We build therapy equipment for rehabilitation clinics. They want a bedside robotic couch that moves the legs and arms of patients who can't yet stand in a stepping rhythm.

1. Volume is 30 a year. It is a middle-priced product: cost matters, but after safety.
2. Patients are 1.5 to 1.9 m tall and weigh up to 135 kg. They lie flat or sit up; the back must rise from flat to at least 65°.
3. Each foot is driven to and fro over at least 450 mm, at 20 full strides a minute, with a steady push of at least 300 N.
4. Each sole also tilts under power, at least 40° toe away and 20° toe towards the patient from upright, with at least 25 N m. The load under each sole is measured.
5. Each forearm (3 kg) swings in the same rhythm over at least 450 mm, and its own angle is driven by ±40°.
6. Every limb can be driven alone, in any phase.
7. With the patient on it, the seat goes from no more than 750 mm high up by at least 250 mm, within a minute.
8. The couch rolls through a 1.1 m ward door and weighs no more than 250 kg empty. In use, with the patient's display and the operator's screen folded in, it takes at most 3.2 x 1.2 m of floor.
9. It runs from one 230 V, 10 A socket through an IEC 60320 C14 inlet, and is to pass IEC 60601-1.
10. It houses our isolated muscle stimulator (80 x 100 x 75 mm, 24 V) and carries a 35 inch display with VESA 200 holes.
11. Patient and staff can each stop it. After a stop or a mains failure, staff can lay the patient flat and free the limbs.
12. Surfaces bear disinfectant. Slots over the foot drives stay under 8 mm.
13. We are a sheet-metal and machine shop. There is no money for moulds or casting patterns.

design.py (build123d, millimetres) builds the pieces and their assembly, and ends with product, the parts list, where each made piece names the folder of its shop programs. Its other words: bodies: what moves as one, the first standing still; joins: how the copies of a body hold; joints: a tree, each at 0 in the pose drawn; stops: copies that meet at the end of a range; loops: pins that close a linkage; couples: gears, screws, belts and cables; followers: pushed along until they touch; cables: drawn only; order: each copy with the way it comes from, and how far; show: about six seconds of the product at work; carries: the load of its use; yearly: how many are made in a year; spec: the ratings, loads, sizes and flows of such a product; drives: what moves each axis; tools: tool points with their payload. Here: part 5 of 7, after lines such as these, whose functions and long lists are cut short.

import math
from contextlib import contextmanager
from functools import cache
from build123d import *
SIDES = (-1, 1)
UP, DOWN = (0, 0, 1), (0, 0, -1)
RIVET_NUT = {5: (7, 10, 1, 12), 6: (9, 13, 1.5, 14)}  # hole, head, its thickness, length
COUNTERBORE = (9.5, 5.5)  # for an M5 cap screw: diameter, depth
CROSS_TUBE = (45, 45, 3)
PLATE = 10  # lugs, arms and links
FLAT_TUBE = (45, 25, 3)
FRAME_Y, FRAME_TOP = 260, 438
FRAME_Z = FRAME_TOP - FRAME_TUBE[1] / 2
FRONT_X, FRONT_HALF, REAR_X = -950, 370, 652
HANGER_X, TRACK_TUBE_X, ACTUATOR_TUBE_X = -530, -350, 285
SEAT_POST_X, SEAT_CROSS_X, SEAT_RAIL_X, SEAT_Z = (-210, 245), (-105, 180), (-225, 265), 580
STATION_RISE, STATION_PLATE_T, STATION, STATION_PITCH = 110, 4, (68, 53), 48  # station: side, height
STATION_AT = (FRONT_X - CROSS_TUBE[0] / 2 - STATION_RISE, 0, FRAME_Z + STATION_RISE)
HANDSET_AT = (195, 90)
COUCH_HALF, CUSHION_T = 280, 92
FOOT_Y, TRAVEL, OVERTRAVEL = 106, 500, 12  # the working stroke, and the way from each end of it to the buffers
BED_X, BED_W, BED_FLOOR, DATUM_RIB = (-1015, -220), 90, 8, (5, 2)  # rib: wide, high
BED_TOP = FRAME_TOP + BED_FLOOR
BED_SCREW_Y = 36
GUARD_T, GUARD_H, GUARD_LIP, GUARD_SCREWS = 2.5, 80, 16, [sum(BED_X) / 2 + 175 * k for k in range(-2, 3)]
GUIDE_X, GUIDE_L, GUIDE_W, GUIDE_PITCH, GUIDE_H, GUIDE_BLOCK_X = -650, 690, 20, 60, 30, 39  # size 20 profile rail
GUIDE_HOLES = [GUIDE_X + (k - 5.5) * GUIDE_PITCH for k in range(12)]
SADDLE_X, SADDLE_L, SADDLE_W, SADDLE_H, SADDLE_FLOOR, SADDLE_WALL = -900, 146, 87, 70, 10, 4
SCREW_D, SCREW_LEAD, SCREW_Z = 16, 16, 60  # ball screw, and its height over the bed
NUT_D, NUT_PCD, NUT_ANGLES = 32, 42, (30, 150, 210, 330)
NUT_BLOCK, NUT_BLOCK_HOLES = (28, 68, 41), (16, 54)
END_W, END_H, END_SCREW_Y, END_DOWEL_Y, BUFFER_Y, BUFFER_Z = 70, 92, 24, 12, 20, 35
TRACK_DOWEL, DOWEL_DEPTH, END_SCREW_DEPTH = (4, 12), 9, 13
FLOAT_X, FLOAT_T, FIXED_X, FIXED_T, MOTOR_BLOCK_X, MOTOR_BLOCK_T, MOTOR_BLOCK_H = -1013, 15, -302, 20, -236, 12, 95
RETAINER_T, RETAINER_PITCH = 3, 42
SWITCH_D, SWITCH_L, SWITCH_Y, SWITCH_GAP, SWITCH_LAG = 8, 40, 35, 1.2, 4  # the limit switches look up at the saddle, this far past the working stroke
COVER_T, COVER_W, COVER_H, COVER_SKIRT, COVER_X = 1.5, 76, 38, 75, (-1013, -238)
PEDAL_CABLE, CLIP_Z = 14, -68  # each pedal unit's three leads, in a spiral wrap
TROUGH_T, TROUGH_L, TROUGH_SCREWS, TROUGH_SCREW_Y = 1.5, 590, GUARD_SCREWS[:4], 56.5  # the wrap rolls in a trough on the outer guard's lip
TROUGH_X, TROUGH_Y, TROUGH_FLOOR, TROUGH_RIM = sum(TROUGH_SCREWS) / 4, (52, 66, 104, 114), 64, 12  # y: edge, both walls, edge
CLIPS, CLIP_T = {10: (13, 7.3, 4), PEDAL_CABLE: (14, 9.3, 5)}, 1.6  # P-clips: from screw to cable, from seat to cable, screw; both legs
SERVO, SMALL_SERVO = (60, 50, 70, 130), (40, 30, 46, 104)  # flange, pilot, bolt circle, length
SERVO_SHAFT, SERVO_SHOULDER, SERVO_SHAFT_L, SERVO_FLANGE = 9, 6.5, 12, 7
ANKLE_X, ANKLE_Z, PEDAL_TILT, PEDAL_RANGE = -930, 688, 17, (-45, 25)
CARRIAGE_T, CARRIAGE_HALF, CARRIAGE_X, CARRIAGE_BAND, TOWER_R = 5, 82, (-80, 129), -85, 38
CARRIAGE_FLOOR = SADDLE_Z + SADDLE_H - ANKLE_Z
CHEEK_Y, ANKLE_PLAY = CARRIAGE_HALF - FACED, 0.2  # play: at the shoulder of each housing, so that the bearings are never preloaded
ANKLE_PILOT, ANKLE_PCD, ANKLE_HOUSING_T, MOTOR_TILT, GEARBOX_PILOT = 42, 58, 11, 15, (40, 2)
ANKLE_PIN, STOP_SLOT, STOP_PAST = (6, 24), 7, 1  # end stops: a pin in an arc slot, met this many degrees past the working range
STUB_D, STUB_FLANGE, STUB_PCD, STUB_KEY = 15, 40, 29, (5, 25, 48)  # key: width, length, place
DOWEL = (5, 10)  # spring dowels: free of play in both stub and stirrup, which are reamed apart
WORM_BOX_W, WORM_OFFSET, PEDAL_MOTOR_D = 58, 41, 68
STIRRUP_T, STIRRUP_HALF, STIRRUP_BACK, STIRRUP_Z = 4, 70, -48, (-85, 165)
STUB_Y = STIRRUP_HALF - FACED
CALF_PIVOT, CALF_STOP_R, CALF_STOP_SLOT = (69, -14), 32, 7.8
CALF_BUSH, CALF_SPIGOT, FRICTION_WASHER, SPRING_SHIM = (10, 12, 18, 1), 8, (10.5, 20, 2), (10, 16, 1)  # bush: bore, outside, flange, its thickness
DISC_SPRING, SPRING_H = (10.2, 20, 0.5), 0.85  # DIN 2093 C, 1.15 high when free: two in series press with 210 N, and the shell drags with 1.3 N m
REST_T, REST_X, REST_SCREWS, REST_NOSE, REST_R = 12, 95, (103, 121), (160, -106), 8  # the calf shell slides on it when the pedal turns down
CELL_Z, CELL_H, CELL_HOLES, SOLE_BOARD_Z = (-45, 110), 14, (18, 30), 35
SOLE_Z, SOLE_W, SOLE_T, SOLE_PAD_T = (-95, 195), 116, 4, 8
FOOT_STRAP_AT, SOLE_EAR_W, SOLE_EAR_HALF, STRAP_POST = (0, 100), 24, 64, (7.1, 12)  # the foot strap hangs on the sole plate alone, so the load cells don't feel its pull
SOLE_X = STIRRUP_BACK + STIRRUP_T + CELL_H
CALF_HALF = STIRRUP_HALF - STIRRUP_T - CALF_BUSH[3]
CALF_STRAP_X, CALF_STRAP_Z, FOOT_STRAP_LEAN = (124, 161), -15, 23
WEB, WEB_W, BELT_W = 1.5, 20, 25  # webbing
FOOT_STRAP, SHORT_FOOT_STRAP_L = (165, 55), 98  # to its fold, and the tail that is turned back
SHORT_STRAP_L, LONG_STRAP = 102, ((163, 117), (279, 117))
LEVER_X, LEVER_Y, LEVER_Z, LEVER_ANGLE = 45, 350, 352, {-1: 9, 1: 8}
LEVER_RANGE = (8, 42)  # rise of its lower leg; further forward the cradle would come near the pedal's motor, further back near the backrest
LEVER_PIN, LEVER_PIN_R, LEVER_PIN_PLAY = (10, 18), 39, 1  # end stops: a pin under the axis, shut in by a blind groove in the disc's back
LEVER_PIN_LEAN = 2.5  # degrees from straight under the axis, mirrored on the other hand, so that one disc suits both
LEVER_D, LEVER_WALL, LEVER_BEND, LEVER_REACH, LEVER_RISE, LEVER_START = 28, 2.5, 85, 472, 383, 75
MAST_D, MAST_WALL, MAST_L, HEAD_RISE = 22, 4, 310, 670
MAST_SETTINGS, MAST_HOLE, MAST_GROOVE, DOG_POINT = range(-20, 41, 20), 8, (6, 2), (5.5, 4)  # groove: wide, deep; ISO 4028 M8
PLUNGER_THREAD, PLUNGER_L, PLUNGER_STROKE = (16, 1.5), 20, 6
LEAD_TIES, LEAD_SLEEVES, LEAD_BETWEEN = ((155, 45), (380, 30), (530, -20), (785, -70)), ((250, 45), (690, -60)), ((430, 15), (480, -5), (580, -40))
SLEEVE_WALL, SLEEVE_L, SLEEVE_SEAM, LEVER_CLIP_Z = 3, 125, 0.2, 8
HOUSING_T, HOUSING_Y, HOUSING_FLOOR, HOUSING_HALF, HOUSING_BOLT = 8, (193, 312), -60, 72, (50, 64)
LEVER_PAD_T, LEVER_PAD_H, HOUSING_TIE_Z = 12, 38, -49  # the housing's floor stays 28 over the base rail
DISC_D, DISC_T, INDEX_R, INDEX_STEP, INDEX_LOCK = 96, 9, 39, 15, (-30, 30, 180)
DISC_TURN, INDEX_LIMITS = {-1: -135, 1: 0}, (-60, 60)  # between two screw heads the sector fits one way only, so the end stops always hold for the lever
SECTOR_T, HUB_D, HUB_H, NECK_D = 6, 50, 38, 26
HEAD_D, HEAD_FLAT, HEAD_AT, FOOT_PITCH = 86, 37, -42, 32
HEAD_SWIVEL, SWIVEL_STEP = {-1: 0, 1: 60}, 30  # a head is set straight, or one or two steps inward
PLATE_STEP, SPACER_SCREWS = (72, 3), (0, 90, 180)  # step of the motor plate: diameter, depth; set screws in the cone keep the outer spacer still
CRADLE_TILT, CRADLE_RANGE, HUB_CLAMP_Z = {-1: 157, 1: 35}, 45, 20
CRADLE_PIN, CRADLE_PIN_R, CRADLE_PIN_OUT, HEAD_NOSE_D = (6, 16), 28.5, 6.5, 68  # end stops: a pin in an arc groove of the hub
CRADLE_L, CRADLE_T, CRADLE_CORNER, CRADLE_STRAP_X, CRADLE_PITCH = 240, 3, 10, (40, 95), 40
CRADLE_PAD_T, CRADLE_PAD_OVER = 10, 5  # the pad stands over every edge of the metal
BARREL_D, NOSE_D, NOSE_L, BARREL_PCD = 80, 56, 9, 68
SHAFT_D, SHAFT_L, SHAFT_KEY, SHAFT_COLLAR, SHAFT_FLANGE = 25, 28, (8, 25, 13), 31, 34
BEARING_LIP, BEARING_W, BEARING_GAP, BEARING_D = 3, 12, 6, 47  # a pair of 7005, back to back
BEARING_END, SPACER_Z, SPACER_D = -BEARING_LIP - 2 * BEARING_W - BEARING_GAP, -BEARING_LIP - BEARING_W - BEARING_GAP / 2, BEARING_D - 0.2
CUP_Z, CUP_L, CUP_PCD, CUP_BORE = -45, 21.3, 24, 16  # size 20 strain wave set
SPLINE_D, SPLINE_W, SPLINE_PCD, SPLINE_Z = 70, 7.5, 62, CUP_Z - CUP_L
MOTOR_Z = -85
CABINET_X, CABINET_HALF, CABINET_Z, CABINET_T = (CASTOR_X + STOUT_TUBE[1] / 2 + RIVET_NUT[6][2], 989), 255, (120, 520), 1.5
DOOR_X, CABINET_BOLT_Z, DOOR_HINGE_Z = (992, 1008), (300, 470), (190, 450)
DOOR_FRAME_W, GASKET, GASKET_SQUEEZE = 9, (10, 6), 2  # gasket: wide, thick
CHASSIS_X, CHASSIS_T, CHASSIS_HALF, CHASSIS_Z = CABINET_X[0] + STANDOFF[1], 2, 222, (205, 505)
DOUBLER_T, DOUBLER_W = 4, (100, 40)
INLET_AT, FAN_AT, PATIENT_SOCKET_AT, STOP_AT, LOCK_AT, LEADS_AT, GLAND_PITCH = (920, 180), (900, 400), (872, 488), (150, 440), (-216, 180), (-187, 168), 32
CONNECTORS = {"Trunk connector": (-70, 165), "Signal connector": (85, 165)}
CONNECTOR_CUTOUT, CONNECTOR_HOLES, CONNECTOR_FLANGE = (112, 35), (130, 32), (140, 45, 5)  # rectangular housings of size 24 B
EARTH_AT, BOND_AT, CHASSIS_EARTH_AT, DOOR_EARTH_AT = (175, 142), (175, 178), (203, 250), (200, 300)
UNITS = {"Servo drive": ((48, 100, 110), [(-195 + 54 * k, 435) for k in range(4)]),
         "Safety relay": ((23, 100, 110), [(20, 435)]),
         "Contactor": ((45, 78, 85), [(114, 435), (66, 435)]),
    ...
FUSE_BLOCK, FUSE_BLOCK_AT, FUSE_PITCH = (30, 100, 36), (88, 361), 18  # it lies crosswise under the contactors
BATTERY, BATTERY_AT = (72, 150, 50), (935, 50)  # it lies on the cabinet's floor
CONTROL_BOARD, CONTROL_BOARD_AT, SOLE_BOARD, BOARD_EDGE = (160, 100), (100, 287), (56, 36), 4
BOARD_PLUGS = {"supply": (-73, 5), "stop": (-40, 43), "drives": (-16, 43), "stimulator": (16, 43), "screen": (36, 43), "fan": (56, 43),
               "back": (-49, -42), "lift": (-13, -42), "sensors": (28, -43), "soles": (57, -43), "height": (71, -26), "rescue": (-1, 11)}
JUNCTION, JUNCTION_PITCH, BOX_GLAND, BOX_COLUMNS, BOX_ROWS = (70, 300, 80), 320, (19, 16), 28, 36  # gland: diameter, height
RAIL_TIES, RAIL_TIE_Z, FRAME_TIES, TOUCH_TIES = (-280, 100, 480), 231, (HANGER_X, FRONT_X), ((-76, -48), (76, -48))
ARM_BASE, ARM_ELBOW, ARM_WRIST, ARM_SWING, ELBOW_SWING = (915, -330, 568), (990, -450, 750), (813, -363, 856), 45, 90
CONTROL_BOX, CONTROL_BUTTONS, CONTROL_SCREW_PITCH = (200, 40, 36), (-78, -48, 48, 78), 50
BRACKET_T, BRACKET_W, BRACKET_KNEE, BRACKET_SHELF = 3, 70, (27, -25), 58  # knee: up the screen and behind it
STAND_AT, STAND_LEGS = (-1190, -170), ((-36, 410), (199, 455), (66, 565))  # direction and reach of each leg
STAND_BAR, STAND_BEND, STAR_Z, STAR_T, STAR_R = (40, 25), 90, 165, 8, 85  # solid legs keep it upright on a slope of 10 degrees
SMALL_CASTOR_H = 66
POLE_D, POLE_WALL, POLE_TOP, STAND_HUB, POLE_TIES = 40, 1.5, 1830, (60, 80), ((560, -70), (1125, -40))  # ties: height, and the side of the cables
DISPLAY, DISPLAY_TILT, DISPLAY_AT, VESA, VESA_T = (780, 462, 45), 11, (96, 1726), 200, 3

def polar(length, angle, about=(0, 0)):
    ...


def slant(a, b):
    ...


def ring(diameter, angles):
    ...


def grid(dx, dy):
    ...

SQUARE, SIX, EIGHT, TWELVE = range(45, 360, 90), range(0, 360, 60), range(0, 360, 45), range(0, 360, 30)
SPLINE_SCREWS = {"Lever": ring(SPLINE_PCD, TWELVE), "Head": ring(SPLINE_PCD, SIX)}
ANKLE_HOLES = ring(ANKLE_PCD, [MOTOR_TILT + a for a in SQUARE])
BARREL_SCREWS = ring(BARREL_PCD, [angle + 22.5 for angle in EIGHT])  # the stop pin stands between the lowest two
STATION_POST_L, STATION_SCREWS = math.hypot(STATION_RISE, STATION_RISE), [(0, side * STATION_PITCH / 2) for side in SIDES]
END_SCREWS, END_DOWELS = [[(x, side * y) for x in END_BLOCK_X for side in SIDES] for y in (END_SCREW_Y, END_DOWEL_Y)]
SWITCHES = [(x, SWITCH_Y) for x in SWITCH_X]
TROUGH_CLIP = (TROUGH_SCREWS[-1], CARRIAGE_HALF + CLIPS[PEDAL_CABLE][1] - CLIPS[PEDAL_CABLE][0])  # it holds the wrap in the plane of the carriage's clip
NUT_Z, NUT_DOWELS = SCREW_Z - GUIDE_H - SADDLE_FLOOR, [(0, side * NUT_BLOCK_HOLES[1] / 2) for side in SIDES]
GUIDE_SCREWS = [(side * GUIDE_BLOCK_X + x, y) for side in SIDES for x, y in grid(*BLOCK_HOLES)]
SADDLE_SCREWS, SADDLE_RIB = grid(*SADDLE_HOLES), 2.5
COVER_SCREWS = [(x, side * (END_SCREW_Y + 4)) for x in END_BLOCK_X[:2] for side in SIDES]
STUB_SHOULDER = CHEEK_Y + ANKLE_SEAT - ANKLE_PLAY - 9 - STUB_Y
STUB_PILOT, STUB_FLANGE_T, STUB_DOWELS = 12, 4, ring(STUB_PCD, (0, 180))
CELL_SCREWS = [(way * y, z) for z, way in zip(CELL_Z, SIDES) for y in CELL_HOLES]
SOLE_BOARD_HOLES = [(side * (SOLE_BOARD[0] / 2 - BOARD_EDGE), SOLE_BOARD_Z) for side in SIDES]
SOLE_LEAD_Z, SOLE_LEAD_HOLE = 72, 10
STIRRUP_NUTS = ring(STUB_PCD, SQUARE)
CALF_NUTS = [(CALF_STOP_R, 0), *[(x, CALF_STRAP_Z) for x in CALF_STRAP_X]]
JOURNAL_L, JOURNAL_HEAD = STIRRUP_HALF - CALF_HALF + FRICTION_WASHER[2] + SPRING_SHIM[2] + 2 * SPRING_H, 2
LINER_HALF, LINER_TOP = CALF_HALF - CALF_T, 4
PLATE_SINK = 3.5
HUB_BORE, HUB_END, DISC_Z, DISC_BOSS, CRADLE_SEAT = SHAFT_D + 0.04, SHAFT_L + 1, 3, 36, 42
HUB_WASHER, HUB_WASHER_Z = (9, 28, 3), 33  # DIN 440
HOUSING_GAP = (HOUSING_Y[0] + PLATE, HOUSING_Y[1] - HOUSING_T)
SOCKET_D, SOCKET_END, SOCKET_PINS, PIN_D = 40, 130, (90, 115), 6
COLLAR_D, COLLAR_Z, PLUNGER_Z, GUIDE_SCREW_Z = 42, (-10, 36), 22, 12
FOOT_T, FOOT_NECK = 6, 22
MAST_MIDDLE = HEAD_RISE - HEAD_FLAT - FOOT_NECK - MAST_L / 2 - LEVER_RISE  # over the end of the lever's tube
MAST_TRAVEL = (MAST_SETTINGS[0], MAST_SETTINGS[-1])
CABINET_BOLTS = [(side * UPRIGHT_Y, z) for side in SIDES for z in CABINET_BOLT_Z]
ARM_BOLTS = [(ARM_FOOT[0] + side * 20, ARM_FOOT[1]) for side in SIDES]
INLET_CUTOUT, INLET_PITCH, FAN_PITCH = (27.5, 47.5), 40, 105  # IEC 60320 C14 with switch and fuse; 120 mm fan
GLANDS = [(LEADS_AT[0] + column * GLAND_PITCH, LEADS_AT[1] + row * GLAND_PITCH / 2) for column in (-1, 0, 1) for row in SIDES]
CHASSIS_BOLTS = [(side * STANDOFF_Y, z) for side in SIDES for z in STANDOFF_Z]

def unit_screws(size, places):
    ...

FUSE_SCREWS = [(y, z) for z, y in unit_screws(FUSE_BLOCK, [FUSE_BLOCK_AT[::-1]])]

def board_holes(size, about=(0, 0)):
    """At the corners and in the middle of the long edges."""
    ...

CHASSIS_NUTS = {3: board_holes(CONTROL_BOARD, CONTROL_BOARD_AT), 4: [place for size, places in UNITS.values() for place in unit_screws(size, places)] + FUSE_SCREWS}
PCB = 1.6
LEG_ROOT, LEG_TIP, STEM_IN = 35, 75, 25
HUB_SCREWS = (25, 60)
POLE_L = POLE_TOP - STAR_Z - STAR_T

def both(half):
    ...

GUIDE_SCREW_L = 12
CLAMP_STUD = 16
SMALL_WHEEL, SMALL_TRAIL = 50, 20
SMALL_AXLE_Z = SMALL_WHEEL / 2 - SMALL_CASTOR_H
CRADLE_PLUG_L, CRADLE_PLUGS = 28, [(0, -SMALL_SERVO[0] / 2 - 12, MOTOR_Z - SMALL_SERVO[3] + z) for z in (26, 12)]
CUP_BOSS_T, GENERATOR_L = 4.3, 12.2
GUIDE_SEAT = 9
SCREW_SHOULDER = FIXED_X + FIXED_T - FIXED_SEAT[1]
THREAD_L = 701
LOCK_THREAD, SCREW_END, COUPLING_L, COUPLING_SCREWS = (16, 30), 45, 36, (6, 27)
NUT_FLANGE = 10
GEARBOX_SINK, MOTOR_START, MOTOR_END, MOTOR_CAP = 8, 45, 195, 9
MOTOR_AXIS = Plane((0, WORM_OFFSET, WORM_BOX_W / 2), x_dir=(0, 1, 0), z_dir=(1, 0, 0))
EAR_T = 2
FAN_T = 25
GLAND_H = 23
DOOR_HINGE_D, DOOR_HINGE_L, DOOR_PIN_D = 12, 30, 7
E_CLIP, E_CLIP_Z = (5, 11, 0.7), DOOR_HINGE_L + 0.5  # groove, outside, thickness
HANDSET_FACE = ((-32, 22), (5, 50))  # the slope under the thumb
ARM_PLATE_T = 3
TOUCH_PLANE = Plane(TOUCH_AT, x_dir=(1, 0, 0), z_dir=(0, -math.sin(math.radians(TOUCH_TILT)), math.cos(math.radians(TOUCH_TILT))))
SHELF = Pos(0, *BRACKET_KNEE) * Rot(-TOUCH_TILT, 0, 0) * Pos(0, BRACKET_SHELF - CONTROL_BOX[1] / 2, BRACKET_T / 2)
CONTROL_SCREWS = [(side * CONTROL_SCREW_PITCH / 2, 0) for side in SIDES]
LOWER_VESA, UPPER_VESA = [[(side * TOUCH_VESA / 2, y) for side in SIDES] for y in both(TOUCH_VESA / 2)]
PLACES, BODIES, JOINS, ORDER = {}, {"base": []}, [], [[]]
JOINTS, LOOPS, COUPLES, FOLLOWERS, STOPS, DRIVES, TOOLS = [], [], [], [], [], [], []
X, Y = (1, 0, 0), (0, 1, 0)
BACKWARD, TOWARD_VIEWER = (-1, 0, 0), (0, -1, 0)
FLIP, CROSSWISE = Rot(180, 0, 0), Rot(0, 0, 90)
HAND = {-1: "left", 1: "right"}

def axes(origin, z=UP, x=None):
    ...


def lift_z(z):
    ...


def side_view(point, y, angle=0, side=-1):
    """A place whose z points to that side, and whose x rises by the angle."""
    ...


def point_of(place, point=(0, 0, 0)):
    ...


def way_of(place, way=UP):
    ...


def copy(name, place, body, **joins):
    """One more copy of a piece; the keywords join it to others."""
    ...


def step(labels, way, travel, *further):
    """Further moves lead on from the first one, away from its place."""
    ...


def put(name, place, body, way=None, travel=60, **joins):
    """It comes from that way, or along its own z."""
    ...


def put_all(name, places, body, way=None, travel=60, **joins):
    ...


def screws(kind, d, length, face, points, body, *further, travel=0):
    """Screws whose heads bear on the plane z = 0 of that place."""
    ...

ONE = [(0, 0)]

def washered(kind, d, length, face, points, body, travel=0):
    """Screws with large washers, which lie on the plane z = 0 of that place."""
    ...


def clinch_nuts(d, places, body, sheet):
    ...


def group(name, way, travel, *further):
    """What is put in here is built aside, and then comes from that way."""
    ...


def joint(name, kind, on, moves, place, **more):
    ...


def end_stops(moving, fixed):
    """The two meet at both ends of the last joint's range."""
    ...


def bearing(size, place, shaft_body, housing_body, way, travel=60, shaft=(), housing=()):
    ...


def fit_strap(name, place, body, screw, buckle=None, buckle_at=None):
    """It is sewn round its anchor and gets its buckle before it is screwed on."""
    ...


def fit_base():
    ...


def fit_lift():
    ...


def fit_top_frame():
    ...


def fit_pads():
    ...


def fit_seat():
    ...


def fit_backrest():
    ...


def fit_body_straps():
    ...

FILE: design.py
def fit_track(side):
    hand, bed = HAND[side], Pos(0, side * FOOT_Y, BED_TOP)
    carriage, rotor = f"{hand} carriage", f"{hand} screw"

    def station(x):
        return bed * axes((x, 0, SCREW_Z), X, Y)

    def fit_end_block(name, x, face, end, travel):
        with group(f"{hand} {name.lower()}", (-end, 0, 0), travel):
            put(name, station(x), "top")
            buffers = put_all("Buffer", [bed * axes((face, k * BUFFER_Y, BUFFER_Z), (end, 0, 0)) for k in SIDES], "top", travel=12)
        STOPS.append({"joint": carriage, "at": -OVERTRAVEL if end > 0 else TRAVEL + OVERTRAVEL, "between": [saddle, buffers[0]]})

    with group(f"{hand} track", UP, 8, (-950, 0, 0)):
        plate = put("Track bed", bed, "top")
        put_all("Limit switch", [bed * Pos(x, y, GUIDE_H - SWITCH_GAP) for x, y in SWITCHES], "top", travel=15)
        put_all("Switch nut", [bed * Pos(x, y, 0) * FLIP for x, y in SWITCHES], "top", UP, 35)
        put("Guide rail", bed, "top")
        screws("Cap screw", 5, 16, bed * lift_z(GUIDE_SEAT), [(x, 0) for x in GUIDE_HOLES], "top")
        for end in (1, -1):
            put("Guide block", bed * Pos(SADDLE_X + end * GUIDE_BLOCK_X, 0, 0), carriage, BACKWARD, 210)
        top = bed * Pos(SADDLE_X, 0, GUIDE_H)
        saddle = put("Saddle", top, carriage)
        screws("Cap screw", 5, 10, top * lift_z(SADDLE_FLOOR - COUNTERBORE[1]), GUIDE_SCREWS, carriage)
        put_all("Track dowel", [top * Pos(x, y, SADDLE_FLOOR - TRACK_DOWEL[1] / 2) for x, y in NUT_DOWELS], carriage, travel=70, press=saddle)
        flange = station(SADDLE_X + NUT_BLOCK[0] / 2)
        with group(f"{hand} ball screw", UP, 80):
            screw, nut = copy("Ball screw", station(SCREW_SHOULDER), rotor), copy("Ball nut", flange, carriage)
            step([screw, nut], UP, 60)
            put("Nut block", flange * lift_z(-NUT_BLOCK[0]), carriage, BACKWARD, 130)
            screws("Cap screw", 4, 20, flange * lift_z(NUT_FLANGE), ring(NUT_PCD, NUT_ANGLES), carriage)
            bearing("6000", station(SCREW_SHOULDER - THREAD_L - 8), rotor, "top", BACKWARD, 12, shaft=screw)
        screws("Cap screw", 4, 45, top * lift_z(SADDLE_FLOOR + NUT_BLOCK[2] - 5), grid(*NUT_BLOCK_HOLES), carriage)
        fit_end_block("Floating block", FLOAT_X, FLOAT_X + FLOAT_T, 1, 30)
        fit_end_block("Fixed block", FIXED_X, FIXED_X, -1, 110)
        for k in range(2):
            bearing("6001", station(SCREW_SHOULDER + 8 * k), rotor, "top", X, 50, shaft=screw)
        clamped = station(SCREW_SHOULDER + LOCK_THREAD[0])
        put("Bearing retainer", clamped, "top", travel=35)
        screws("Cap screw", 4, 12, clamped * lift_z(RETAINER_T), [(k * RETAINER_PITCH / 2, 0) for k in SIDES], "top")
        put("Screw lock nut", clamped, rotor, travel=35)
        coupling = station(SCREW_SHOULDER + LOCK_THREAD[1] + 1) * Rot(0, 0, 90)
        put("Coupling", coupling, rotor, travel=20)
        put("Motor block", station(MOTOR_BLOCK_X), "top", travel=30)
        put_all("Track dowel", [bed * Pos(x, y, -TRACK_DOWEL[1] / 2) for x, y in END_DOWELS], "top", DOWN, 20, press=plate)
        screws("Cap screw", 5, 16, bed * lift_z(-BED_FLOOR) * FLIP, END_SCREWS, "top")
        face = station(MOTOR_BLOCK_X + MOTOR_BLOCK_T) * Rot(0, 180, 0)
        servo = [copy("Servo", face * Rot(0, 0, -90 * side), "top"), copy("Servo rotor", face * Rot(0, 0, -90), rotor)]
        step(servo, X, 30)
        screws("Cap screw", 4, 16, face * lift_z(-SERVO_FLANGE) * FLIP, ring(SERVO[2], SQUARE), "top")
        screws("Set screw", 4, 10, coupling * axes((SERVO_SHAFT / 2 + 10, 0, 0), X, UP), [(z, 0) for z in COUPLING_SCREWS], rotor)
        put("Track cover", bed * lift_z(END_H), "top")
        screws("Button screw", 4, 8, bed * lift_z(END_H + COVER_T), COVER_SCREWS, "top")
        for k in SIDES:
            put("Track guard", bed * Pos(sum(BED_X) / 2, 0, 0) * Rot(0, 0, 90 - 90 * k), "top", (0, k, 0), 20)
            edge = bed * side_view((0, -BED_FLOOR / 2), k * (BED_W / 2 + GUARD_T), side=k)
            screws("Button screw", 4, 10, edge, [(x, 0) for x in GUARD_SCREWS], "top")
        clip = bed * axes((TROUGH_CLIP[0], side * TROUGH_CLIP[1], TROUGH_FLOOR + TROUGH_T), UP, (0, side, 0))
        with group(f"{hand} trough", UP, 30):
            trough = put("Cable trough", bed * Pos(TROUGH_X, 0, 0) * Rot(0, 0, 90 - 90 * side), "top")
            clinch_nuts(5, [clip * lift_z(-TROUGH_T) * FLIP], "top", trough)
        screws("Button screw", 3, 6, bed * lift_z(GUARD_H + TROUGH_T), [(x, side * TROUGH_SCREW_Y) for x in TROUGH_SCREWS], "top")
        put("Wrap clip", clip, "top", travel=20)
        screws("Button screw", 5, 8, clip * lift_z(CLIP_T), ONE, "top")
        fit_pedal(side)
    for x, (wide, high, thick) in ((FRONT_X, CROSS_TUBE), (TRACK_TUBE_X, FLAT_TUBE)):
        screws("Cap screw", 6, 12, Pos(x, side * FOOT_Y, FRAME_TOP - thick) * FLIP, [(0, k * BED_SCREW_Y) for k in SIDES], "top",
               (60, 0, 0), (0, 0, -20), (0, side * 400, 0), travel=high + 12)
    joint(carriage, "slide", "top", carriage, station(SADDLE_X), range=[-OVERTRAVEL, TRAVEL + OVERTRAVEL])
    joint(rotor, "hinge", "top", rotor, station(SCREW_SHOULDER))
    COUPLES.append({"follows": rotor, "drive": carriage, "ratio": -360 / SCREW_LEAD, "between": [screw, nut], "unit": True})
    DRIVES.append({"joint": carriage, "by": servo, "rated": 335, "peak": 1000, "speed": 650, "brake": True})
    for x in CALF_STRAP_X:
        outer, inner = [calf_place(side) * side_view((x, CALF_STRAP_Z), k * CALF_HALF, -90, k) for k in (side, -side)]
        fit_strap("Long calf strap", outer, f"{hand} calf", (4, 8))
        fit_strap("Short calf strap", inner, f"{hand} calf", (4, 8), "Cam buckle", Pos(SHORT_STRAP_L, 0, 0))


STATION_PLACE = Pos(*STATION_AT) * lift_z(STATION_PLATE_T)


def fit_stop_station():
    box = [copy(name, STATION_PLACE, "top") for name in ("Stop station", "Stop station lid")]
    step([*box, copy("Stop station button", STATION_PLACE * lift_z(STATION[1]), "top")], BACKWARD, 100)
    screws("Cap screw", 4, 12, Pos(*STATION_AT) * FLIP, STATION_SCREWS, "top")


def ankle(side):
    return Pos(ANKLE_X, side * FOOT_Y, ANKLE_Z)


def gearmotor(side):
    """The same unit serves both feet, facing the same way on both."""
    return ankle(side) * side_view((0, 0), side * (CHEEK_Y + ANKLE_HOUSING_T) + (WORM_BOX_W if side > 0 else 0), MOTOR_TILT)


def stirrup_place(side):
    return ankle(side) * Rot(0, -PEDAL_TILT, 0)


def calf_place(side):
    return Pos(*point_of(stirrup_place(side), (CALF_PIVOT[0], 0, CALF_PIVOT[1])))


def fit_pedal(side):
    hand, axis, pedal = HAND[side], ankle(side), stirrup_place(side)
    carriage, foot, calf = f"{hand} carriage", f"{hand} pedal", f"{hand} calf"
    with group(f"{hand} carriage body", UP, 60):
        body = put("Carriage", axis, carriage)
        for k in SIDES:
            clinch_nuts(5, [axis * side_view(hole, k * (CARRIAGE_HALF - CARRIAGE_T), side=-k) for hole in ANKLE_HOLES], carriage, body)
        rest = put("Calf rest", axis * side_view((0, 0), 0), carriage, UP)
        screws("Button screw", 5, 16, axis * lift_z(CARRIAGE_FLOOR) * FLIP, [(x, 0) for x in REST_SCREWS], carriage)
    screws("Button screw", 5, 16, axis * Pos(SADDLE_X - ANKLE_X, 0, CARRIAGE_FLOOR + CARRIAGE_T), SADDLE_SCREWS, carriage)

    def level(x):
        return pedal * axes((x, 0, 0), X, Y)

    knee = calf_place(side)
    with group(foot, UP, 200):
        stirrup = put("Stirrup", pedal, foot)
        for k in SIDES:
            clinch_nuts(4, [pedal * side_view(hole, k * (STIRRUP_HALF - STIRRUP_T), side=-k) for hole in STIRRUP_NUTS], foot, stirrup)
            put("Calf bush", pedal * side_view(CALF_PIVOT, k * (STIRRUP_HALF - STIRRUP_T), side=-k), foot, travel=8, press=stirrup)
        floor = STIRRUP_BACK + STIRRUP_T
        put("Pedal grommet", level(floor) * Pos(0, SOLE_LEAD_Z, 0), foot, travel=10)
        put_all("Load cell", [level(floor) * Pos(0, z, 0) * Rot(0, 0, -90 * way) for z, way in zip(CELL_Z, SIDES)], foot)
        screws("Button screw", 5, 12, level(STIRRUP_BACK) * FLIP, [(y, -z) for y, z in CELL_SCREWS], foot)
        put_all("Board spacer", [level(floor) * Pos(y, z, 0) for y, z in SOLE_BOARD_HOLES], foot)
        put("Sole board", level(floor + 4) * Pos(0, SOLE_BOARD_Z, 0), foot)
        screws("Button screw", 3, 10, level(floor + 4 + PCB), SOLE_BOARD_HOLES, foot)
        posts = [pedal * side_view(FOOT_STRAP_AT, k * (SOLE_EAR_HALF - SOLE_T), -90 - PEDAL_TILT - FOOT_STRAP_LEAN, k) for k in SIDES]
        with group(f"{hand} sole", way_of(pedal, X), 160):
            plate = put("Sole plate", pedal * Pos(SOLE_X, 0, 0), foot)
            for post in posts:
                put("Strap post", post, foot, way_of(post, DOWN), 14, press=plate)
        screws("Button screw", 5, 12, level(SOLE_X + SOLE_T), [(-y, z) for y, z in CELL_SCREWS], foot)
        pad = put("Sole pad", level(SOLE_X + SOLE_T), foot, travel=150, glue=plate)
        with group(calf, X, 100):
            shell = put("Calf shell", knee, calf)
            for k in SIDES:
                clinch_nuts(4, [knee * side_view(hole, k * LINER_HALF, side=-k) for hole in CALF_NUTS], calf, shell)
            put("Calf liner", knee, calf, glue=shell)
        for k, post in zip(SIDES, posts):
            def across(y, way=k):
                return knee * side_view((0, 0), k * y, side=way)

            friction = put("Friction washer", across(STIRRUP_HALF), calf, travel=12)
            put("Spring shim", across(STIRRUP_HALF + FRICTION_WASHER[2]), calf, travel=12)
            put("Disc spring", across(CALF_HALF + JOURNAL_L - 2 * SPRING_H), calf, travel=12)
            put("Disc spring", across(CALF_HALF + JOURNAL_L, -k), calf, (0, k, 0), 12)
            put("Calf journal", across(CALF_HALF), calf, travel=15)
            washered("Button screw", 5, 25, across(LINER_HALF, -k), ONE, calf)
            put("Lock nut M5", across(CALF_HALF + JOURNAL_L + JOURNAL_HEAD), calf, travel=12)
            screws("Cap screw", 4, 5, across(CALF_HALF), [(CALF_STOP_R, 0)], calf)
            eye = post * lift_z(STRAP_POST[1])
            if k == side:
                fit_strap("Foot strap", eye, foot, (4, 8))
            else:
                fit_strap("Short foot strap", eye, foot, (4, 8), "Cam buckle", Pos(SHORT_FOOT_STRAP_L, 0, 0))
    for k in SIDES:
        seat = pedal * side_view((0, 0), k * STUB_Y, 0 if k < 0 else 180, k)
        stub = put("Drive stub" if k == side else "Idle stub", seat, foot, travel=30)
        if k == side:  # they carry the pedal's torque, with their slots in line with the load
            put_all("Dowel", [seat * Pos(x, y, DOWEL[1] / 2) for x, y in STUB_DOWELS], foot, travel=30, press=[stub, stirrup])
        screws("Button screw", 4, 10, seat * lift_z(STUB_FLANGE_T), ring(STUB_PCD, SQUARE), foot)
        bearing("6002", seat * lift_z(STUB_SHOULDER), foot, carriage, (0, k, 0), 70 if k == side else 18, shaft=stub)
        cheek = axis * side_view((0, 0), k * CHEEK_Y, MOTOR_TILT, k)
        with group(f"{hand} ankle housing {k + 1}", (0, k, 0), 70 if k == side else 18):
            housing = put("Ankle housing", cheek, carriage)
            pin = put("Ankle stop pin", cheek * Pos(ANKLE_PCD / 2, 0, STIRRUP_HALF - STIRRUP_T - CHEEK_Y), carriage, (0, -k, 0), 12, press=housing)
        if k != side:
            screws("Cap screw", 5, 14, cheek * lift_z(ANKLE_HOUSING_T - COUNTERBORE[1]), ring(ANKLE_PCD, SQUARE), carriage)
            continue
        clip = axis * side_view((0, CLIP_Z), k * CARRIAGE_HALF, 90, k)
        put("Wrap clip", clip, carriage, travel=20)
        screws("Button screw", 5, 8, clip * lift_z(CLIP_T), ONE, carriage)
        put("Stub key", seat * axes((0, STUB_D / 2 - 3, STUB_KEY[2]), Y, UP), foot, travel=10, press=stub)
        box = gearmotor(side)
        unit = [copy("Pedal gearbox", box, carriage), copy("Pedal gear sleeve", seat * lift_z(CHEEK_Y + ANKLE_HOUSING_T - STUB_Y), foot)]
        step(unit + [copy(name, box * Location(MOTOR_AXIS), carriage) for name in ("Pedal motor", "Pedal encoder", "Pedal plugs")], (0, k, 0), 60)
        screws("Cap screw", 5, 70, cheek * lift_z(ANKLE_HOUSING_T + WORM_BOX_W - GEARBOX_SINK), ring(ANKLE_PCD, SQUARE), carriage)
    swing = [-PEDAL_RANGE[1] - PEDAL_TILT, -PEDAL_RANGE[0] - PEDAL_TILT]
    joint(foot, "hinge", carriage, foot, axis * side_view((0, 0), 0), range=[swing[0] - STOP_PAST, swing[1] + STOP_PAST])
    end_stops(stirrup, pin)
    joint(calf, "hinge", foot, calf, knee * side_view((0, 0), 0), range=[-swing[1], -swing[0]], holds_by=[friction, stirrup], after={foot: swing[1]})
    FOLLOWERS.append({"joint": calf, "between": [shell, rest], "pushed": True})
    DRIVES.append({"joint": foot, "by": unit, "rated": 32, "peak": 60, "speed": 170, "brake": True})
    TOOLS.append({"on": pad, "at": point_of(pedal, (SOLE_X + SOLE_T + SOLE_PAD_T, 0, 50)), "payload_kg": 8})


def fit_cartridge(name, kind, nose, out, fixed, moving, servo_turn):
    """Barrel, bearings, shaft, strain wave set and servo. out is the nose's place, turned with the shaft."""
    rotor, back, front = f"{name} rotor", way_of(nose, DOWN), way_of(nose)
    size, servo_name = (SERVO, "Servo") if kind == "Lever" else (SMALL_SERVO, "Cradle servo")
    barrel = put(f"{kind} barrel", nose, fixed)
    rings = bearing("7005", nose * lift_z(-BEARING_LIP - BEARING_W), moving, fixed, back, housing=barrel)
    put("Outer spacer", nose * lift_z(BEARING_END + BEARING_W), fixed, back)
    put("Inner spacer", nose * lift_z(BEARING_END + BEARING_W), moving, back)
    rings += bearing("7005", nose * lift_z(BEARING_END), moving, fixed, back, housing=barrel)
    put("Circlip", nose * lift_z(BEARING_END - 1.75), fixed, back, 40)
    gear = lift_z(SPLINE_Z) * Rot(0, 180, 0)
    with group(f"{name} shaft", back, 100):
        shaft = put("Output shaft", out, moving, press=rings[::2])
        cup = put("Flexspline", out * gear, moving)
        screws("Cap screw", 5, 10, out * gear * lift_z(CUP_BOSS_T - CUP_L), ring(CUP_PCD, EIGHT), moving)
    put("Circular spline", nose * gear, fixed, travel=15)
    face = nose * lift_z(MOTOR_Z)

    def plate_screws():
        screws("Cap screw", 3, 22, face * lift_z(PLATE_SINK) * FLIP, SPLINE_SCREWS[kind], fixed)

    def servo_screws():
        screws("Cap screw", 4, 14, face * lift_z(-SERVO_FLANGE) * FLIP, ring(size[2], SQUARE), fixed)

    if kind == "Lever":
        put("Lever motor plate", nose, fixed, back, 15)
        plate_screws()
    with group(f"{name} servo", back, 35):
        servo = [copy(servo_name, face * Rot(0, 0, servo_turn), fixed), copy(f"{servo_name} rotor", face, rotor)]
        plugs = [copy("Cradle plug", nose * axes(point, TOWARD_VIEWER), fixed) for point in CRADLE_PLUGS if kind == "Head"]
        step(servo + plugs, front, 30)
        if kind == "Head":  # its pilot is smaller than the wave generator
            put("Head motor plate", nose, fixed, travel=30)
            servo_screws()
        generator = put("Wave generator", nose * gear, rotor, front, 20)
        put("End washer", nose * lift_z(SPLINE_Z), rotor, travel=10)
        screws("Cap screw", 3, 8, nose * lift_z(SPLINE_Z + 1), ONE, rotor)
    servo_screws() if kind == "Lever" else plate_screws()
    put("Shaft key", out * axes((0, SHAFT_D / 2 - 4, SHAFT_KEY[2]), Y, UP), moving, travel=15, press=shaft)
    joint(rotor, "hinge", fixed, rotor, nose)
    COUPLES.append({"follows": rotor, "drive": name, "ratio": -100, "between": [generator, cup], "unit": True})
    return barrel, servo


def lever_place(side):
    return Pos(LEVER_X, side * LEVER_Y, LEVER_Z) * Rot(0, LEVER_ANGLE[side], 0)


def head_place(side):
    x, y = polar(1, HEAD_SWIVEL[side])
    return lever_place(side) * axes((-LEVER_REACH, 0, HEAD_RISE), (y, -side * x, 0), (side * x, y, 0)) * lift_z(-HEAD_AT)


def lever_nose(side):
    return side_view((LEVER_X, LEVER_Z), side * (HOUSING_Y[1] - HOUSING_T + NOSE_L), 0 if side < 0 else 180, side)


def lever_shaft(side):
    return lever_nose(side) * Rot(0, 0, LEVER_ANGLE[side] if side > 0 else 180 - LEVER_ANGLE[side])


def lever_clip(side):
    """It holds the leads a little above the level of the lever's axis."""
    return axes((LEVER_X - HOUSING_HALF, side * (HOUSING_Y[0] + PLATE / 2), LEVER_Z + LEVER_CLIP_Z), BACKWARD, UP)


def lead_hold(side, along, turn):
    """On the middle line of the lever's tube, with x toward the leads."""
    (inboard, inside), start = polar(1, turn), LEVER_REACH - LEVER_BEND
    bent = min(max(along - start, 0), LEVER_BEND * math.pi / 2)
    leg = lever_place(side) * Pos(-start, 0, LEVER_BEND) * Rot(0, math.degrees(bent / LEVER_BEND), 0)
    return leg * axes((start + bent - along, 0, -LEVER_BEND), BACKWARD, (0, -side * inboard, inside))


def fit_lever_drive(side):
    lever, nose, out = f"{HAND[side]} lever", lever_nose(side), lever_shaft(side) * Rot(0, 0, DISC_TURN[side])
    with group(f"{lever} drive", DOWN, 100):
        floor = put("Housing floor", Pos(LEVER_X, side * sum(HOUSING_GAP) / 2, LEVER_Z + HOUSING_TIE_Z), "top")
        turned_over = lift_z(HOUSING_T) * Rot(0, 180, 0) if side < 0 else Pos()  # the same plate serves both hands
        cheek = put("Outer cheek", nose * lift_z(-NOSE_L) * turned_over, "top", way_of(nose), weld=floor)
        put("Inner cheek", side_view((LEVER_X, LEVER_Z), side * (HOUSING_Y[0] + PLATE / 2) + PLATE / 2), "top", (0, -side, 0), weld=floor)
        pin = put("Lever stop pin", nose * Pos(*polar(LEVER_PIN_R, 270 + side * LEVER_PIN_LEAN), -NOSE_L), "top", travel=12, press=cheek)
        with group(f"{lever} cartridge", (0, -side, 0), 150):
            barrel, servo = fit_cartridge(lever, "Lever", nose, out, "top", lever, 90 * side)
        screws("Button screw", 5, 16, nose * lift_z(HOUSING_T - NOSE_L), BARREL_SCREWS, "top")
    screws("Cap screw", 8, 20, side_view((LEVER_X, LEVER_Z + HOUSING_BOLT[1]), side * HOUSING_Y[0], side=-side), [(k * HOUSING_BOLT[0], 0) for k in SIDES], "top")
    put("Cable clip", lever_clip(side), "top", travel=20)
    screws("Button screw", 4, 10, lever_clip(side) * lift_z(CLIP_T), ONE, "top")
    disc = put("Index disc", out, lever, travel=30)
    joint(lever, "hinge", "top", lever, nose, range=sorted(side * (rise + end * STOP_PAST - LEVER_ANGLE[side]) for rise, end in zip(LEVER_RANGE, SIDES)))
    end_stops(disc, pin)
    DRIVES.append({"joint": lever, "by": servo, "rated": 52, "peak": 107, "speed": 65, "brake": True})


def fit_lever(side):
    hand, frame = HAND[side], lever_place(side)
    lever, mast, cradle = f"{hand} lever", f"{hand} mast", f"{hand} cradle"
    outward, up = (0, side, 0), way_of(frame)
    disc_face = lever_shaft(side) * lift_z(DISC_Z + DISC_T)
    with group(lever, outward, 40):
        sector = put("Sector", disc_face, lever)
        hub = put("Lever hub", disc_face * lift_z(SECTOR_T), lever, weld=sector)
        socket = frame * axes((0, 0, 0), BACKWARD, outward)
        mouth = put("Lever socket", socket, lever, travel=20, weld=hub)
        with group(f"{lever} tube", way_of(socket), 70):
            tube = put("Lever tube", frame, lever)
            collar = frame * axes((-LEVER_REACH, 0, LEVER_RISE), UP, outward)
            put("Mast collar", collar, lever, travel=30, weld=tube)
        put_all("Spring pin", [socket * axes((SOCKET_D / 2, 0, z), X, Y) for z in SOCKET_PINS], lever, travel=SOCKET_D + 2, press=mouth)
    screws("Cap screw", 8, 50, disc_face * lift_z(SECTOR_T + HUB_H + 5), ONE, lever)
    screws("Cap screw", 5, 12, disc_face * lift_z(SECTOR_T), ring(2 * INDEX_R, INDEX_LOCK), lever)
    screws("Cap screw", 5, 8, disc_face, ring(2 * INDEX_R, INDEX_LIMITS), lever)  # set with threadlocker
    head = head_place(side)
    turned_head = head * Rot(0, 0, CRADLE_TILT[side])
    foot = head * axes((0, -HEAD_FLAT, HEAD_AT), Y, X)
    with group(f"{hand} head", up, 270):
        barrel, servo = fit_cartridge(cradle, "Head", head, turned_head, mast, cradle, 180)
        for angle in SPACER_SCREWS:
            screws("Set screw", 4, 16, head * Rot(0, 0, angle) * axes((SPACER_D / 2 + 16, 0, SPACER_Z), X), ONE, mast)
        with group(mast, way_of(frame, DOWN), 20):
            pole = put("Mast", collar * lift_z(MAST_MIDDLE) * CROSSWISE, mast)
            put("Head foot", foot * Rot(0, 0, side * (SWIVEL_STEP - HEAD_SWIVEL[side])), mast, travel=20, weld=pole)
        screws("Cap screw", 5, 14, foot * lift_z(-FOOT_T) * FLIP, [(k * FOOT_PITCH / 2, 0) for k in SIDES], mast)
        pin = put("Cradle stop pin", turned_head * Pos(CRADLE_PIN_R, 0, CRADLE_PIN_OUT - CRADLE_PIN[1]), mast, travel=12, press=barrel)
        wrist = put("Cradle hub", turned_head, cradle, travel=35)
        stud = turned_head * axes((SHAFT_D / 2 + CLAMP_STUD, 0, HUB_CLAMP_Z), X, (0, -side, 0))
        put("Clamping lever", stud, cradle, travel=CLAMP_STUD + 2)  # it takes the play out of the hub's key
        put("Hub washer", turned_head * lift_z(HUB_WASHER_Z), cradle, travel=15)
        screws("Button screw", 8, 20, turned_head * lift_z(HUB_WASHER_Z + HUB_WASHER[2]), ONE, cradle, travel=30)
        seat = turned_head * lift_z(CRADLE_SEAT)
        with group(cradle, way_of(seat), 30):
            shell = put("Cradle", seat, cradle)
            clinch_nuts(4, [seat * Pos(x, 0, CRADLE_T) for x in CRADLE_STRAP_X], cradle, shell)
            for x in CRADLE_STRAP_X:
                put("Wrist loop" if side < 0 else "Wrist strap", seat * Pos(x, 0, 0), cradle, way_of(seat, X), CRADLE_L / 2 - x + 110)
                washered("Button screw", 4, 8, seat * Pos(x, 0, -WEB) * FLIP, ONE, cradle)
        screws("Button screw", 5, 12, seat * lift_z(CRADLE_T), ring(CRADLE_PITCH, (0, 180)), cradle)
        pad = put("Cradle pad", seat * lift_z(CRADLE_T), cradle, way_of(seat, BACKWARD), CRADLE_L + 10, glue=shell)
    guide = put("Guide screw", collar * axes((MAST_GROOVE[1] - 0.3 - MAST_D / 2 - GUIDE_SCREW_L, 0, GUIDE_SCREW_Z), BACKWARD), lever, travel=14)
    plunger, index = collar * axes((MAST_D / 2, 0, PLUNGER_Z), X), f"{hand} plunger"
    knob, sleeve = copy("Star knob", plunger, index), copy("Plunger body", plunger, lever)
    step([knob, sleeve], way_of(plunger), 20)
    ORDER[-1].append({"put": [copy("Lever tie", lead_hold(side, *where), lever, tie=tube) for where in LEAD_TIES], "in_place": "tied"})
    ORDER[-1].append({"put": [copy("Lever sleeve", lead_hold(side, *where), lever, glue=tube) for where in LEAD_SLEEVES], "in_place": "wound"})
    joint(index, "slide", lever, index, plunger, range=[0, PLUNGER_STROKE], holds_by=[knob, sleeve])
    joint(mast, "slide", lever, mast, collar, range=list(MAST_TRAVEL), after={index: PLUNGER_STROKE}, holds_by=[knob, pole])
    end_stops(pole, guide)
    joint(cradle, "hinge", mast, cradle, head, range=list(both(CRADLE_RANGE + STOP_PAST)))
    end_stops(wrist, pin)
    DRIVES.append({"joint": cradle, "by": servo, "rated": 22, "peak": 60, "speed": 120, "brake": True})
    TOOLS.append({"on": pad, "at": point_of(seat, (0, 0, CRADLE_T + CRADLE_PAD_T)), "payload_kg": 3})


def wall(x):
    """The plane across the cabinet at x, with its own x and y along the product's y and z."""
    return axes((x, 0, 0), X, Y)


def fit_screen(name, place, body):
    """It comes complete, with its glass stuck to the case by foam tape."""
    case = copy(name, place, body)
    tape = copy(f"{name} gasket", place, body, glue=case)
    step([case, tape, copy(f"{name} panel", place, body, glue=tape)], way_of(place), 40)
    return case


def fit_earth_stud(place, body, sheet, thick, lug_turns):
    """It is pressed into the sheet from z = 0. The paint is masked under its first washer."""
    put("Earth stud", place, body, way_of(place, DOWN), 18, press=sheet)
    z = thick
    for name, high, turn in [("Earth lock washer", 0.6, 0), ("Nut M5", 4.7, 0), *[("Earth lug", 0.8, turn) for turn in lug_turns], ("Earth lock washer", 0.6, 0), ("Nut M5", 4.7, 0)]:
        put(name, place * lift_z(z) * Rot(0, 0, turn), body, travel=16)
        z += high

def fit_cabinet():
    t, (x0, x1), middle = CABINET_T, CABINET_X, lift_z(sum(CABINET_Z) / 2)
    hinges = [Pos((x1 + DOOR_X[0]) / 2, CABINET_HALF + DOOR_HINGE_D / 2 - 0.2, z) for z in DOOR_HINGE_Z]
    with group("cabinet", X, 80):
        back = put("Cabinet back", Pos(), "base")
        shell = put("Cabinet shell", Pos(), "base", travel=420, weld=back)
        put_all("Hinge pin", hinges, "base", Y, weld=shell)
        put("Doubler", lift_z(CABINET_Z[1] - t - DOUBLER_T), "base", X, 140, weld=shell)
        frame = put("Door frame", middle * wall(x1 - t), "base", travel=20, weld=[shell, back])
        for half in (Pos(), FLIP):
            put("Door lip", middle * Pos(x1, 0, 0) * half, "base", X, 20, weld=frame)
        clinch_nuts(4, [Pos(x, y, CABINET_Z[0]) * FLIP for x, y in unit_screws(BATTERY, [BATTERY_AT])], "base", back)
        put_all("Standoff", [wall(x0) * Pos(*point, 0) for point in CHASSIS_BOLTS], "base", BACKWARD, 12, press=back)
        glands = [wall(x0) * Pos(*point, 0) * FLIP for point in GLANDS]
        put_all("Cable gland", glands, "base", travel=12)
        put_all("Gland nut", [gland * lift_z(-t) for gland in glands], "base", X, 250)
        for name, point in CONNECTORS.items():
            seat = wall(x0) * Pos(*point, 0)
            clinch_nuts(4, [seat * Pos(x, y, t) for x, y in grid(*CONNECTOR_HOLES)], "base", back)
            put(name, seat * FLIP, "base", travel=30)
            screws("Cap screw", 4, 10, seat * FLIP * lift_z(CONNECTOR_FLANGE[2]), grid(*CONNECTOR_HOLES), "base")
        outlet = side_view(PATIENT_SOCKET_AT, CABINET_HALF, side=1)
        put("Patient socket", outlet, "base", travel=20)
        step([copy("Patient socket nut", outlet * lift_z(-t), "base")], TOWARD_VIEWER, 20, (160, 0, 0))
        fit_earth_stud(wall(x0) * Pos(*EARTH_AT, 0), "base", back, t, [0])  # the mains' earth has a stud to itself
        fit_earth_stud(wall(x0) * Pos(*BOND_AT, 0), "base", back, t, [35, -35])
    washered("Cap screw", 6, 20, wall(x0 + t), CABINET_BOLTS, "base", travel=260)
    face = wall(CHASSIS_X + CHASSIS_T)
    with group("chassis", X, 260):
        chassis = put("Chassis plate", wall(CHASSIS_X), "base")
        for d, places in CHASSIS_NUTS.items():
            clinch_nuts(d, [wall(CHASSIS_X) * Pos(*place, 0) * FLIP for place in places], "base", chassis)
        fit_earth_stud(wall(CHASSIS_X) * Pos(*CHASSIS_EARTH_AT, 0), "base", chassis, CHASSIS_T, [-90])
        for name, (size, places) in UNITS.items():
            put_all(name, [face * Pos(*place, 0) for place in places], "base")
            screws("Cap screw", 4, 6, face * lift_z(EAR_T), unit_screws(size, places), "base")
        put("Fuse block", face * Pos(*FUSE_BLOCK_AT, 0) * CROSSWISE, "base")
        screws("Cap screw", 4, 6, face * lift_z(EAR_T), FUSE_SCREWS, "base")
        holes = board_holes(CONTROL_BOARD, CONTROL_BOARD_AT)
        put_all("Board spacer", [face * Pos(*hole, 0) for hole in holes], "base")
        put("Control board", face * Pos(*CONTROL_BOARD_AT, 4), "base")
        screws("Button screw", 3, 10, face * lift_z(4 + PCB), holes, "base")
    screws("Cap screw", 6, 10, face, CHASSIS_BOLTS, "base", travel=260)
    step([copy("Battery", Pos(*BATTERY_AT, CABINET_Z[0] + t), "base")], UP, 2 * DOOR_FRAME_W, (150, 0, 0))
    screws("Cap screw", 4, 6, lift_z(CABINET_Z[0] + t + EAR_T), unit_screws(BATTERY, [BATTERY_AT]), "base", (120, 0, 0), travel=70)
    far = axes((0, CABINET_HALF, 0), Y, BACKWARD)
    inlet, fan = [far * Pos(-x, z, 0) for x, z in (INLET_AT, FAN_AT)]
    put("Mains inlet", inlet, "base", travel=35)
    screws("Button screw", 3, 10, inlet * lift_z(3), [(k * INLET_PITCH / 2, 0) for k in SIDES], "base")
    step([copy("Nut M3", inlet * Pos(k * INLET_PITCH / 2, 0, -t) * FLIP, "base") for k in SIDES], TOWARD_VIEWER, 40, (120, 0, 0))
    step([copy("Fan", fan * lift_z(-t) * FLIP, "base")], TOWARD_VIEWER, DOOR_FRAME_W + 2, (200, 0, 0))
    screws("Button screw", 4, 35, fan, grid(FAN_PITCH, FAN_PITCH), "base")
    step([copy("Nut M4", fan * Pos(x, y, -t - FAN_T) * FLIP, "base") for x, y in grid(FAN_PITCH, FAN_PITCH)], TOWARD_VIEWER, 14, (160, 0, 0))
    with group("monitor arm", UP, 120):
        arm = [copy("Arm base", Pos(), "base"), copy("Lower arm", Pos(), "lower arm"), copy("Upper arm", Pos(), "upper arm")]
        step(arm, UP, 60)
        mount = Location(TOUCH_PLANE)
        with group("touchscreen", way_of(mount), 40):
            put("Arm plate", mount, "upper arm")
            case = fit_screen("Touchscreen", mount, "upper arm")
            put_all("Cable tie", [mount * Pos(*point, 0) * FLIP * CROSSWISE for point in TOUCH_TIES], "upper arm", travel=10, glue=case)
            put("Control bracket", mount, "upper arm", way_of(mount, DOWN), 20)
            for length, z, places in ((10, ARM_PLATE_T, LOWER_VESA), (12, ARM_PLATE_T + BRACKET_T, UPPER_VESA)):
                screws("Button screw", 4, length, mount * lift_z(-z) * Rot(0, 180, 0), places, "upper arm")
            lid, names = mount * SHELF * lift_z(CONTROL_BOX[2]), ["Rescue button"] * 3 + ["Reset button"]
            buttons = [copy(name, lid * Pos(x, 0, 0), "upper arm") for name, x in zip(names, CONTROL_BUTTONS)]
            step([copy("Control box", mount * SHELF, "upper arm"), copy("Control stop", lid, "upper arm"), *buttons], Y, 60)
            screws("Button screw", 4, 10, mount * SHELF * lift_z(-BRACKET_T) * FLIP, CONTROL_SCREWS, "upper arm")
    screws("Cap screw", 6, 14, lift_z(CABINET_Z[1] - t - DOUBLER_T) * FLIP, [(x, -y) for x, y in ARM_BOLTS], "base", (120, 0, 0), travel=25)
    joint("arm swing", "hinge", "base", "lower arm", Pos(*ARM_BASE), range=[0, ARM_SWING], holds_by=arm[:2])
    joint("arm elbow", "hinge", "lower arm", "upper arm", Pos(*ARM_ELBOW), range=[0, ELBOW_SWING], holds_by=arm[1:])
    lock = wall(DOOR_X[1]) * Pos(*LOCK_AT, 0) * Rot(0, 0, 180)
    with group("door", UP, 36, (0, 60, 0)):
        door = put("Cabinet door", Pos(), "door", X)
        put_all("Hinge socket", hinges, "door", Y, weld=door)
        put("Door gasket", middle * wall(DOOR_X[1] - t - GASKET[1]), "door", BACKWARD, 20, glue=door)
        fit_earth_stud(wall(DOOR_X[1]) * Pos(*DOOR_EARTH_AT, 0) * FLIP, "door", door, t, [90])
        put("Stop button", wall(DOOR_X[1]) * Pos(*STOP_AT, 0), "door", travel=20)
        put("Stop contacts", wall(DOOR_X[1]) * Pos(*STOP_AT, 0), "door", BACKWARD, 20)
        barrel = put("Lock barrel", lock, "door", travel=20)
        put("Lock nut", lock * lift_z(-t), "door", BACKWARD, 20)
        cam = put("Lock cam", lock, "lock", BACKWARD, 25)
    ORDER[-1][-1]["turn"] = {"at": point_of(hinges[0]), "axis": list(UP), "angle": 90}  # it is hung while it stands open
    put_all("Hinge clip", [hinge * lift_z(E_CLIP_Z) * Rot(0, 0, -90) for hinge in hinges], "base", Y, 12)
    joint("lock", "hinge", "door", "lock", lock, range=[0, 90], holds_by=[barrel, cam])
    joint("door", "hinge", "base", "door", hinges[0], range=[0, 219], after={"lock": 90}, holds_by=[cam, frame])


STAND = Pos(*STAND_AT, 0)
DISPLAY_PLACE = STAND * Pos(DISPLAY_AT[0], 0, DISPLAY_AT[1]) * Rot(0, DISPLAY_TILT, 0) * axes((0, 0, 0), X, Y)


def fit_stand():
    with group("stand", BACKWARD, 600):
        star = put("Star plate", STAND * lift_z(STAR_Z), "base")
        put("Stand hub", STAND * lift_z(STAR_Z + STAR_T), "base", weld=star)
        for name, (angle, reach) in zip(("Front", "Rear", "Far"), STAND_LEGS):
            put(f"{name} stand leg", STAND * Rot(0, 0, angle), "base", DOWN, weld=star)
        for k, (angle, reach) in enumerate(STAND_LEGS, 1):
            tip = STAND * Rot(0, 0, angle) * Pos(reach - STEM_IN, 0, SMALL_CASTOR_H)
            fork, wheel, swivel = f"stand castor {k} fork", f"stand castor {k} wheel", tip * Rot(0, 0, 180)
            axle = swivel * axes((SMALL_TRAIL, 0, SMALL_AXLE_Z), Y, X)
            step([copy("Stand castor stem", swivel, "base"), copy("Stand castor fork", swivel, fork), copy("Stand castor wheel", axle, wheel)], DOWN, 20)
            joint(f"stand castor {k} swivel", "hinge", "base", fork, swivel)
            joint(f"stand castor {k} roll", "hinge", fork, wheel, axle)
        with group("pole", UP, STAND_HUB[1] + 10):
            pole = put("Pole", STAND * lift_z(POLE_TOP - POLE_L / 2), "base")
            rib = put("Display rib", STAND * side_view(DISPLAY_AT, 0), "base", X, weld=pole)
            put("Display plate", DISPLAY_PLACE, "base", weld=rib)
        put("Pole cap", STAND * lift_z(POLE_TOP), "base", travel=20, press=pole)
        ORDER[-1].append({"put": [copy("Pole tie", STAND * lift_z(z) * Rot(0, 0, angle), "base", tie=pole) for z, angle in POLE_TIES], "in_place": "tied"})
        for z in HUB_SCREWS:
            screws("Set screw", 8, 10, STAND * axes((POLE_D / 2 + 10, 0, STAR_Z + STAR_T + z), X), ONE, "base")
        fit_screen("Display", DISPLAY_PLACE, "base")
        screws("Cap screw", 6, 12, DISPLAY_PLACE * lift_z(-VESA_T) * FLIP, grid(VESA, VESA), "base")


def fit_handset():
    place, (x, z), (ahead, up) = Pos(*HANDSET_AT, SEAT_Z + CUSHION_T), [sum(ends) / 2 for ends in zip(*HANDSET_FACE)], polar(1, slant(*HANDSET_FACE) + 90)
    step([copy("Handset", place, "top", rests=SEAT_SKIN), copy("Handset button", place * axes((x, 0, z), (ahead, 0, up)), "top"), copy("Handset strap", place, "top")], UP, 60)


fit_base()
fit_lift()
fit_top_frame()
fit_pads()
for side in SIDES:
    fit_track(side)
fit_stop_station()
SEAT_SKIN = fit_seat()
fit_backrest()
fit_body_straps()
for side in SIDES:
    fit_lever(side)
fit_cabinet()
fit_stand()
fit_handset()


# ---------------------------------------------------------------- cables

def cable(d, finish, *stations):
    """Each station is a body, a point and, at a plug or a hole, the way that the cable runs there."""
    points = [Vector(station[1]) for station in stations]
    through = []
    for k, (body, point, *way) in enumerate(stations):
        ahead = Vector(way[0]) if way else sum(((b - a).normalized() for a, b in zip(points[max(k - 1, 0):k + 1], points[max(k, 1):k + 2])), Vector())
        through.append([body, [round(v, 1) for v in point], [round(v, 3) for v in ahead.normalized()]])
    return {"d": d, "finish": finish, "through": through}


def on(body, place, point, way=None):
    return (body, point_of(place, point), way_of(place, way)) if way else (body, point_of(place, point))


LEAD, POWER_LEAD, ENCODER_LEAD, RED_WIRE, EARTH_WIRE = "black rubber", "#e0662e rubber", "#3f7d4e rubber", "red rubber", "#8fb52c rubber"
SIGNAL_LEAD, STOP_LEAD, WRAP_GREY = "grey rubber", "#d8c22a rubber", "#55585c rubber"
UNIT_FACE = CHASSIS_X + CHASSIS_T
BOX_X = ACTUATOR_TUBE_X - CROSS_TUBE[0] / 2 - RIVET_NUT[5][2] - JUNCTION[0]


def terminal(name, dy=0, dz=0, k=0):
    size, places = UNITS[name]
    return UNIT_FACE + size[2], places[k][0] + dy, places[k][1] + dz


def board_terminal(name):
    x, y = BOARD_PLUGS[name]
    return UNIT_FACE + 4 + PCB, CONTROL_BOARD_AT[0] + x, CONTROL_BOARD_AT[1] + y


def fuse_terminal(k, row):
    """k counts the fuses from the middle one; the outlets are the upper row."""
    return UNIT_FACE + FUSE_BLOCK[2], FUSE_BLOCK_AT[0] + k * FUSE_PITCH, FUSE_BLOCK_AT[1] + 10 * row


def to_battery(start, dy):
    """A red and a black wire."""
    top = Vector(BATTERY_AT[0], BATTERY_AT[1] + dy, CABINET_Z[0] + CABINET_T + BATTERY[2])
    return [cable(3, finish, ("base", Vector(start) + (0, 1.8 * side, 0), X), ("base", top + (15, 1.8 * side, 0), DOWN)) for side, finish in zip(SIDES, (RED_WIRE, LEAD))]


def jumper(d, finish, a, b, x):
    """From one terminal to another, in a bow that reaches out to x."""
    return cable(d, finish, ("base", a, X), ("base", (x, (a[1] + b[1]) / 2, (a[2] + b[2]) / 2), Vector(b) - Vector(b[0], *a[1:])), ("base", b, BACKWARD))


def pair(d, a, b, x):
    """A red and a black wire, side by side."""
    return [jumper(d, finish, *[(p[0], p[1] + side * 0.6 * d, p[2]) for p in (a, b)], x + side * d) for side, finish in zip(SIDES, (RED_WIRE, LEAD))]


def gland(column, row):
    """On the front of the junction box, counted from its middle."""
    return "top", (BOX_X - BOX_GLAND[1], column * BOX_COLUMNS, FRAME_Z + row * BOX_ROWS / 2), BACKWARD


def box_top(y):
    return "top", (BOX_X + JUNCTION[0] / 2, y, FRAME_Z + JUNCTION[2] / 2 + BOX_GLAND[1]), UP


def through_gland(k):
    return ("base", (CABINET_X[0] + 12, *GLANDS[k]), BACKWARD), ("base", (CABINET_X[0] - GLAND_H - 5, *GLANDS[k]), BACKWARD)


def coil(x, y, z, radius=32):
    """Two loose turns beside the upright, which pay out when the touchscreen is swung."""
    return [("base", (at[0], y - 1.4 * k, at[1])) for k in range(9) for at in [polar(radius, 180 - 90 * k, (x, z))]]


def earth_lug(k, body, leaves):
    return on(body, PLACES["Earth lug"][k], (18, 0, 2), X if leaves else BACKWARD)
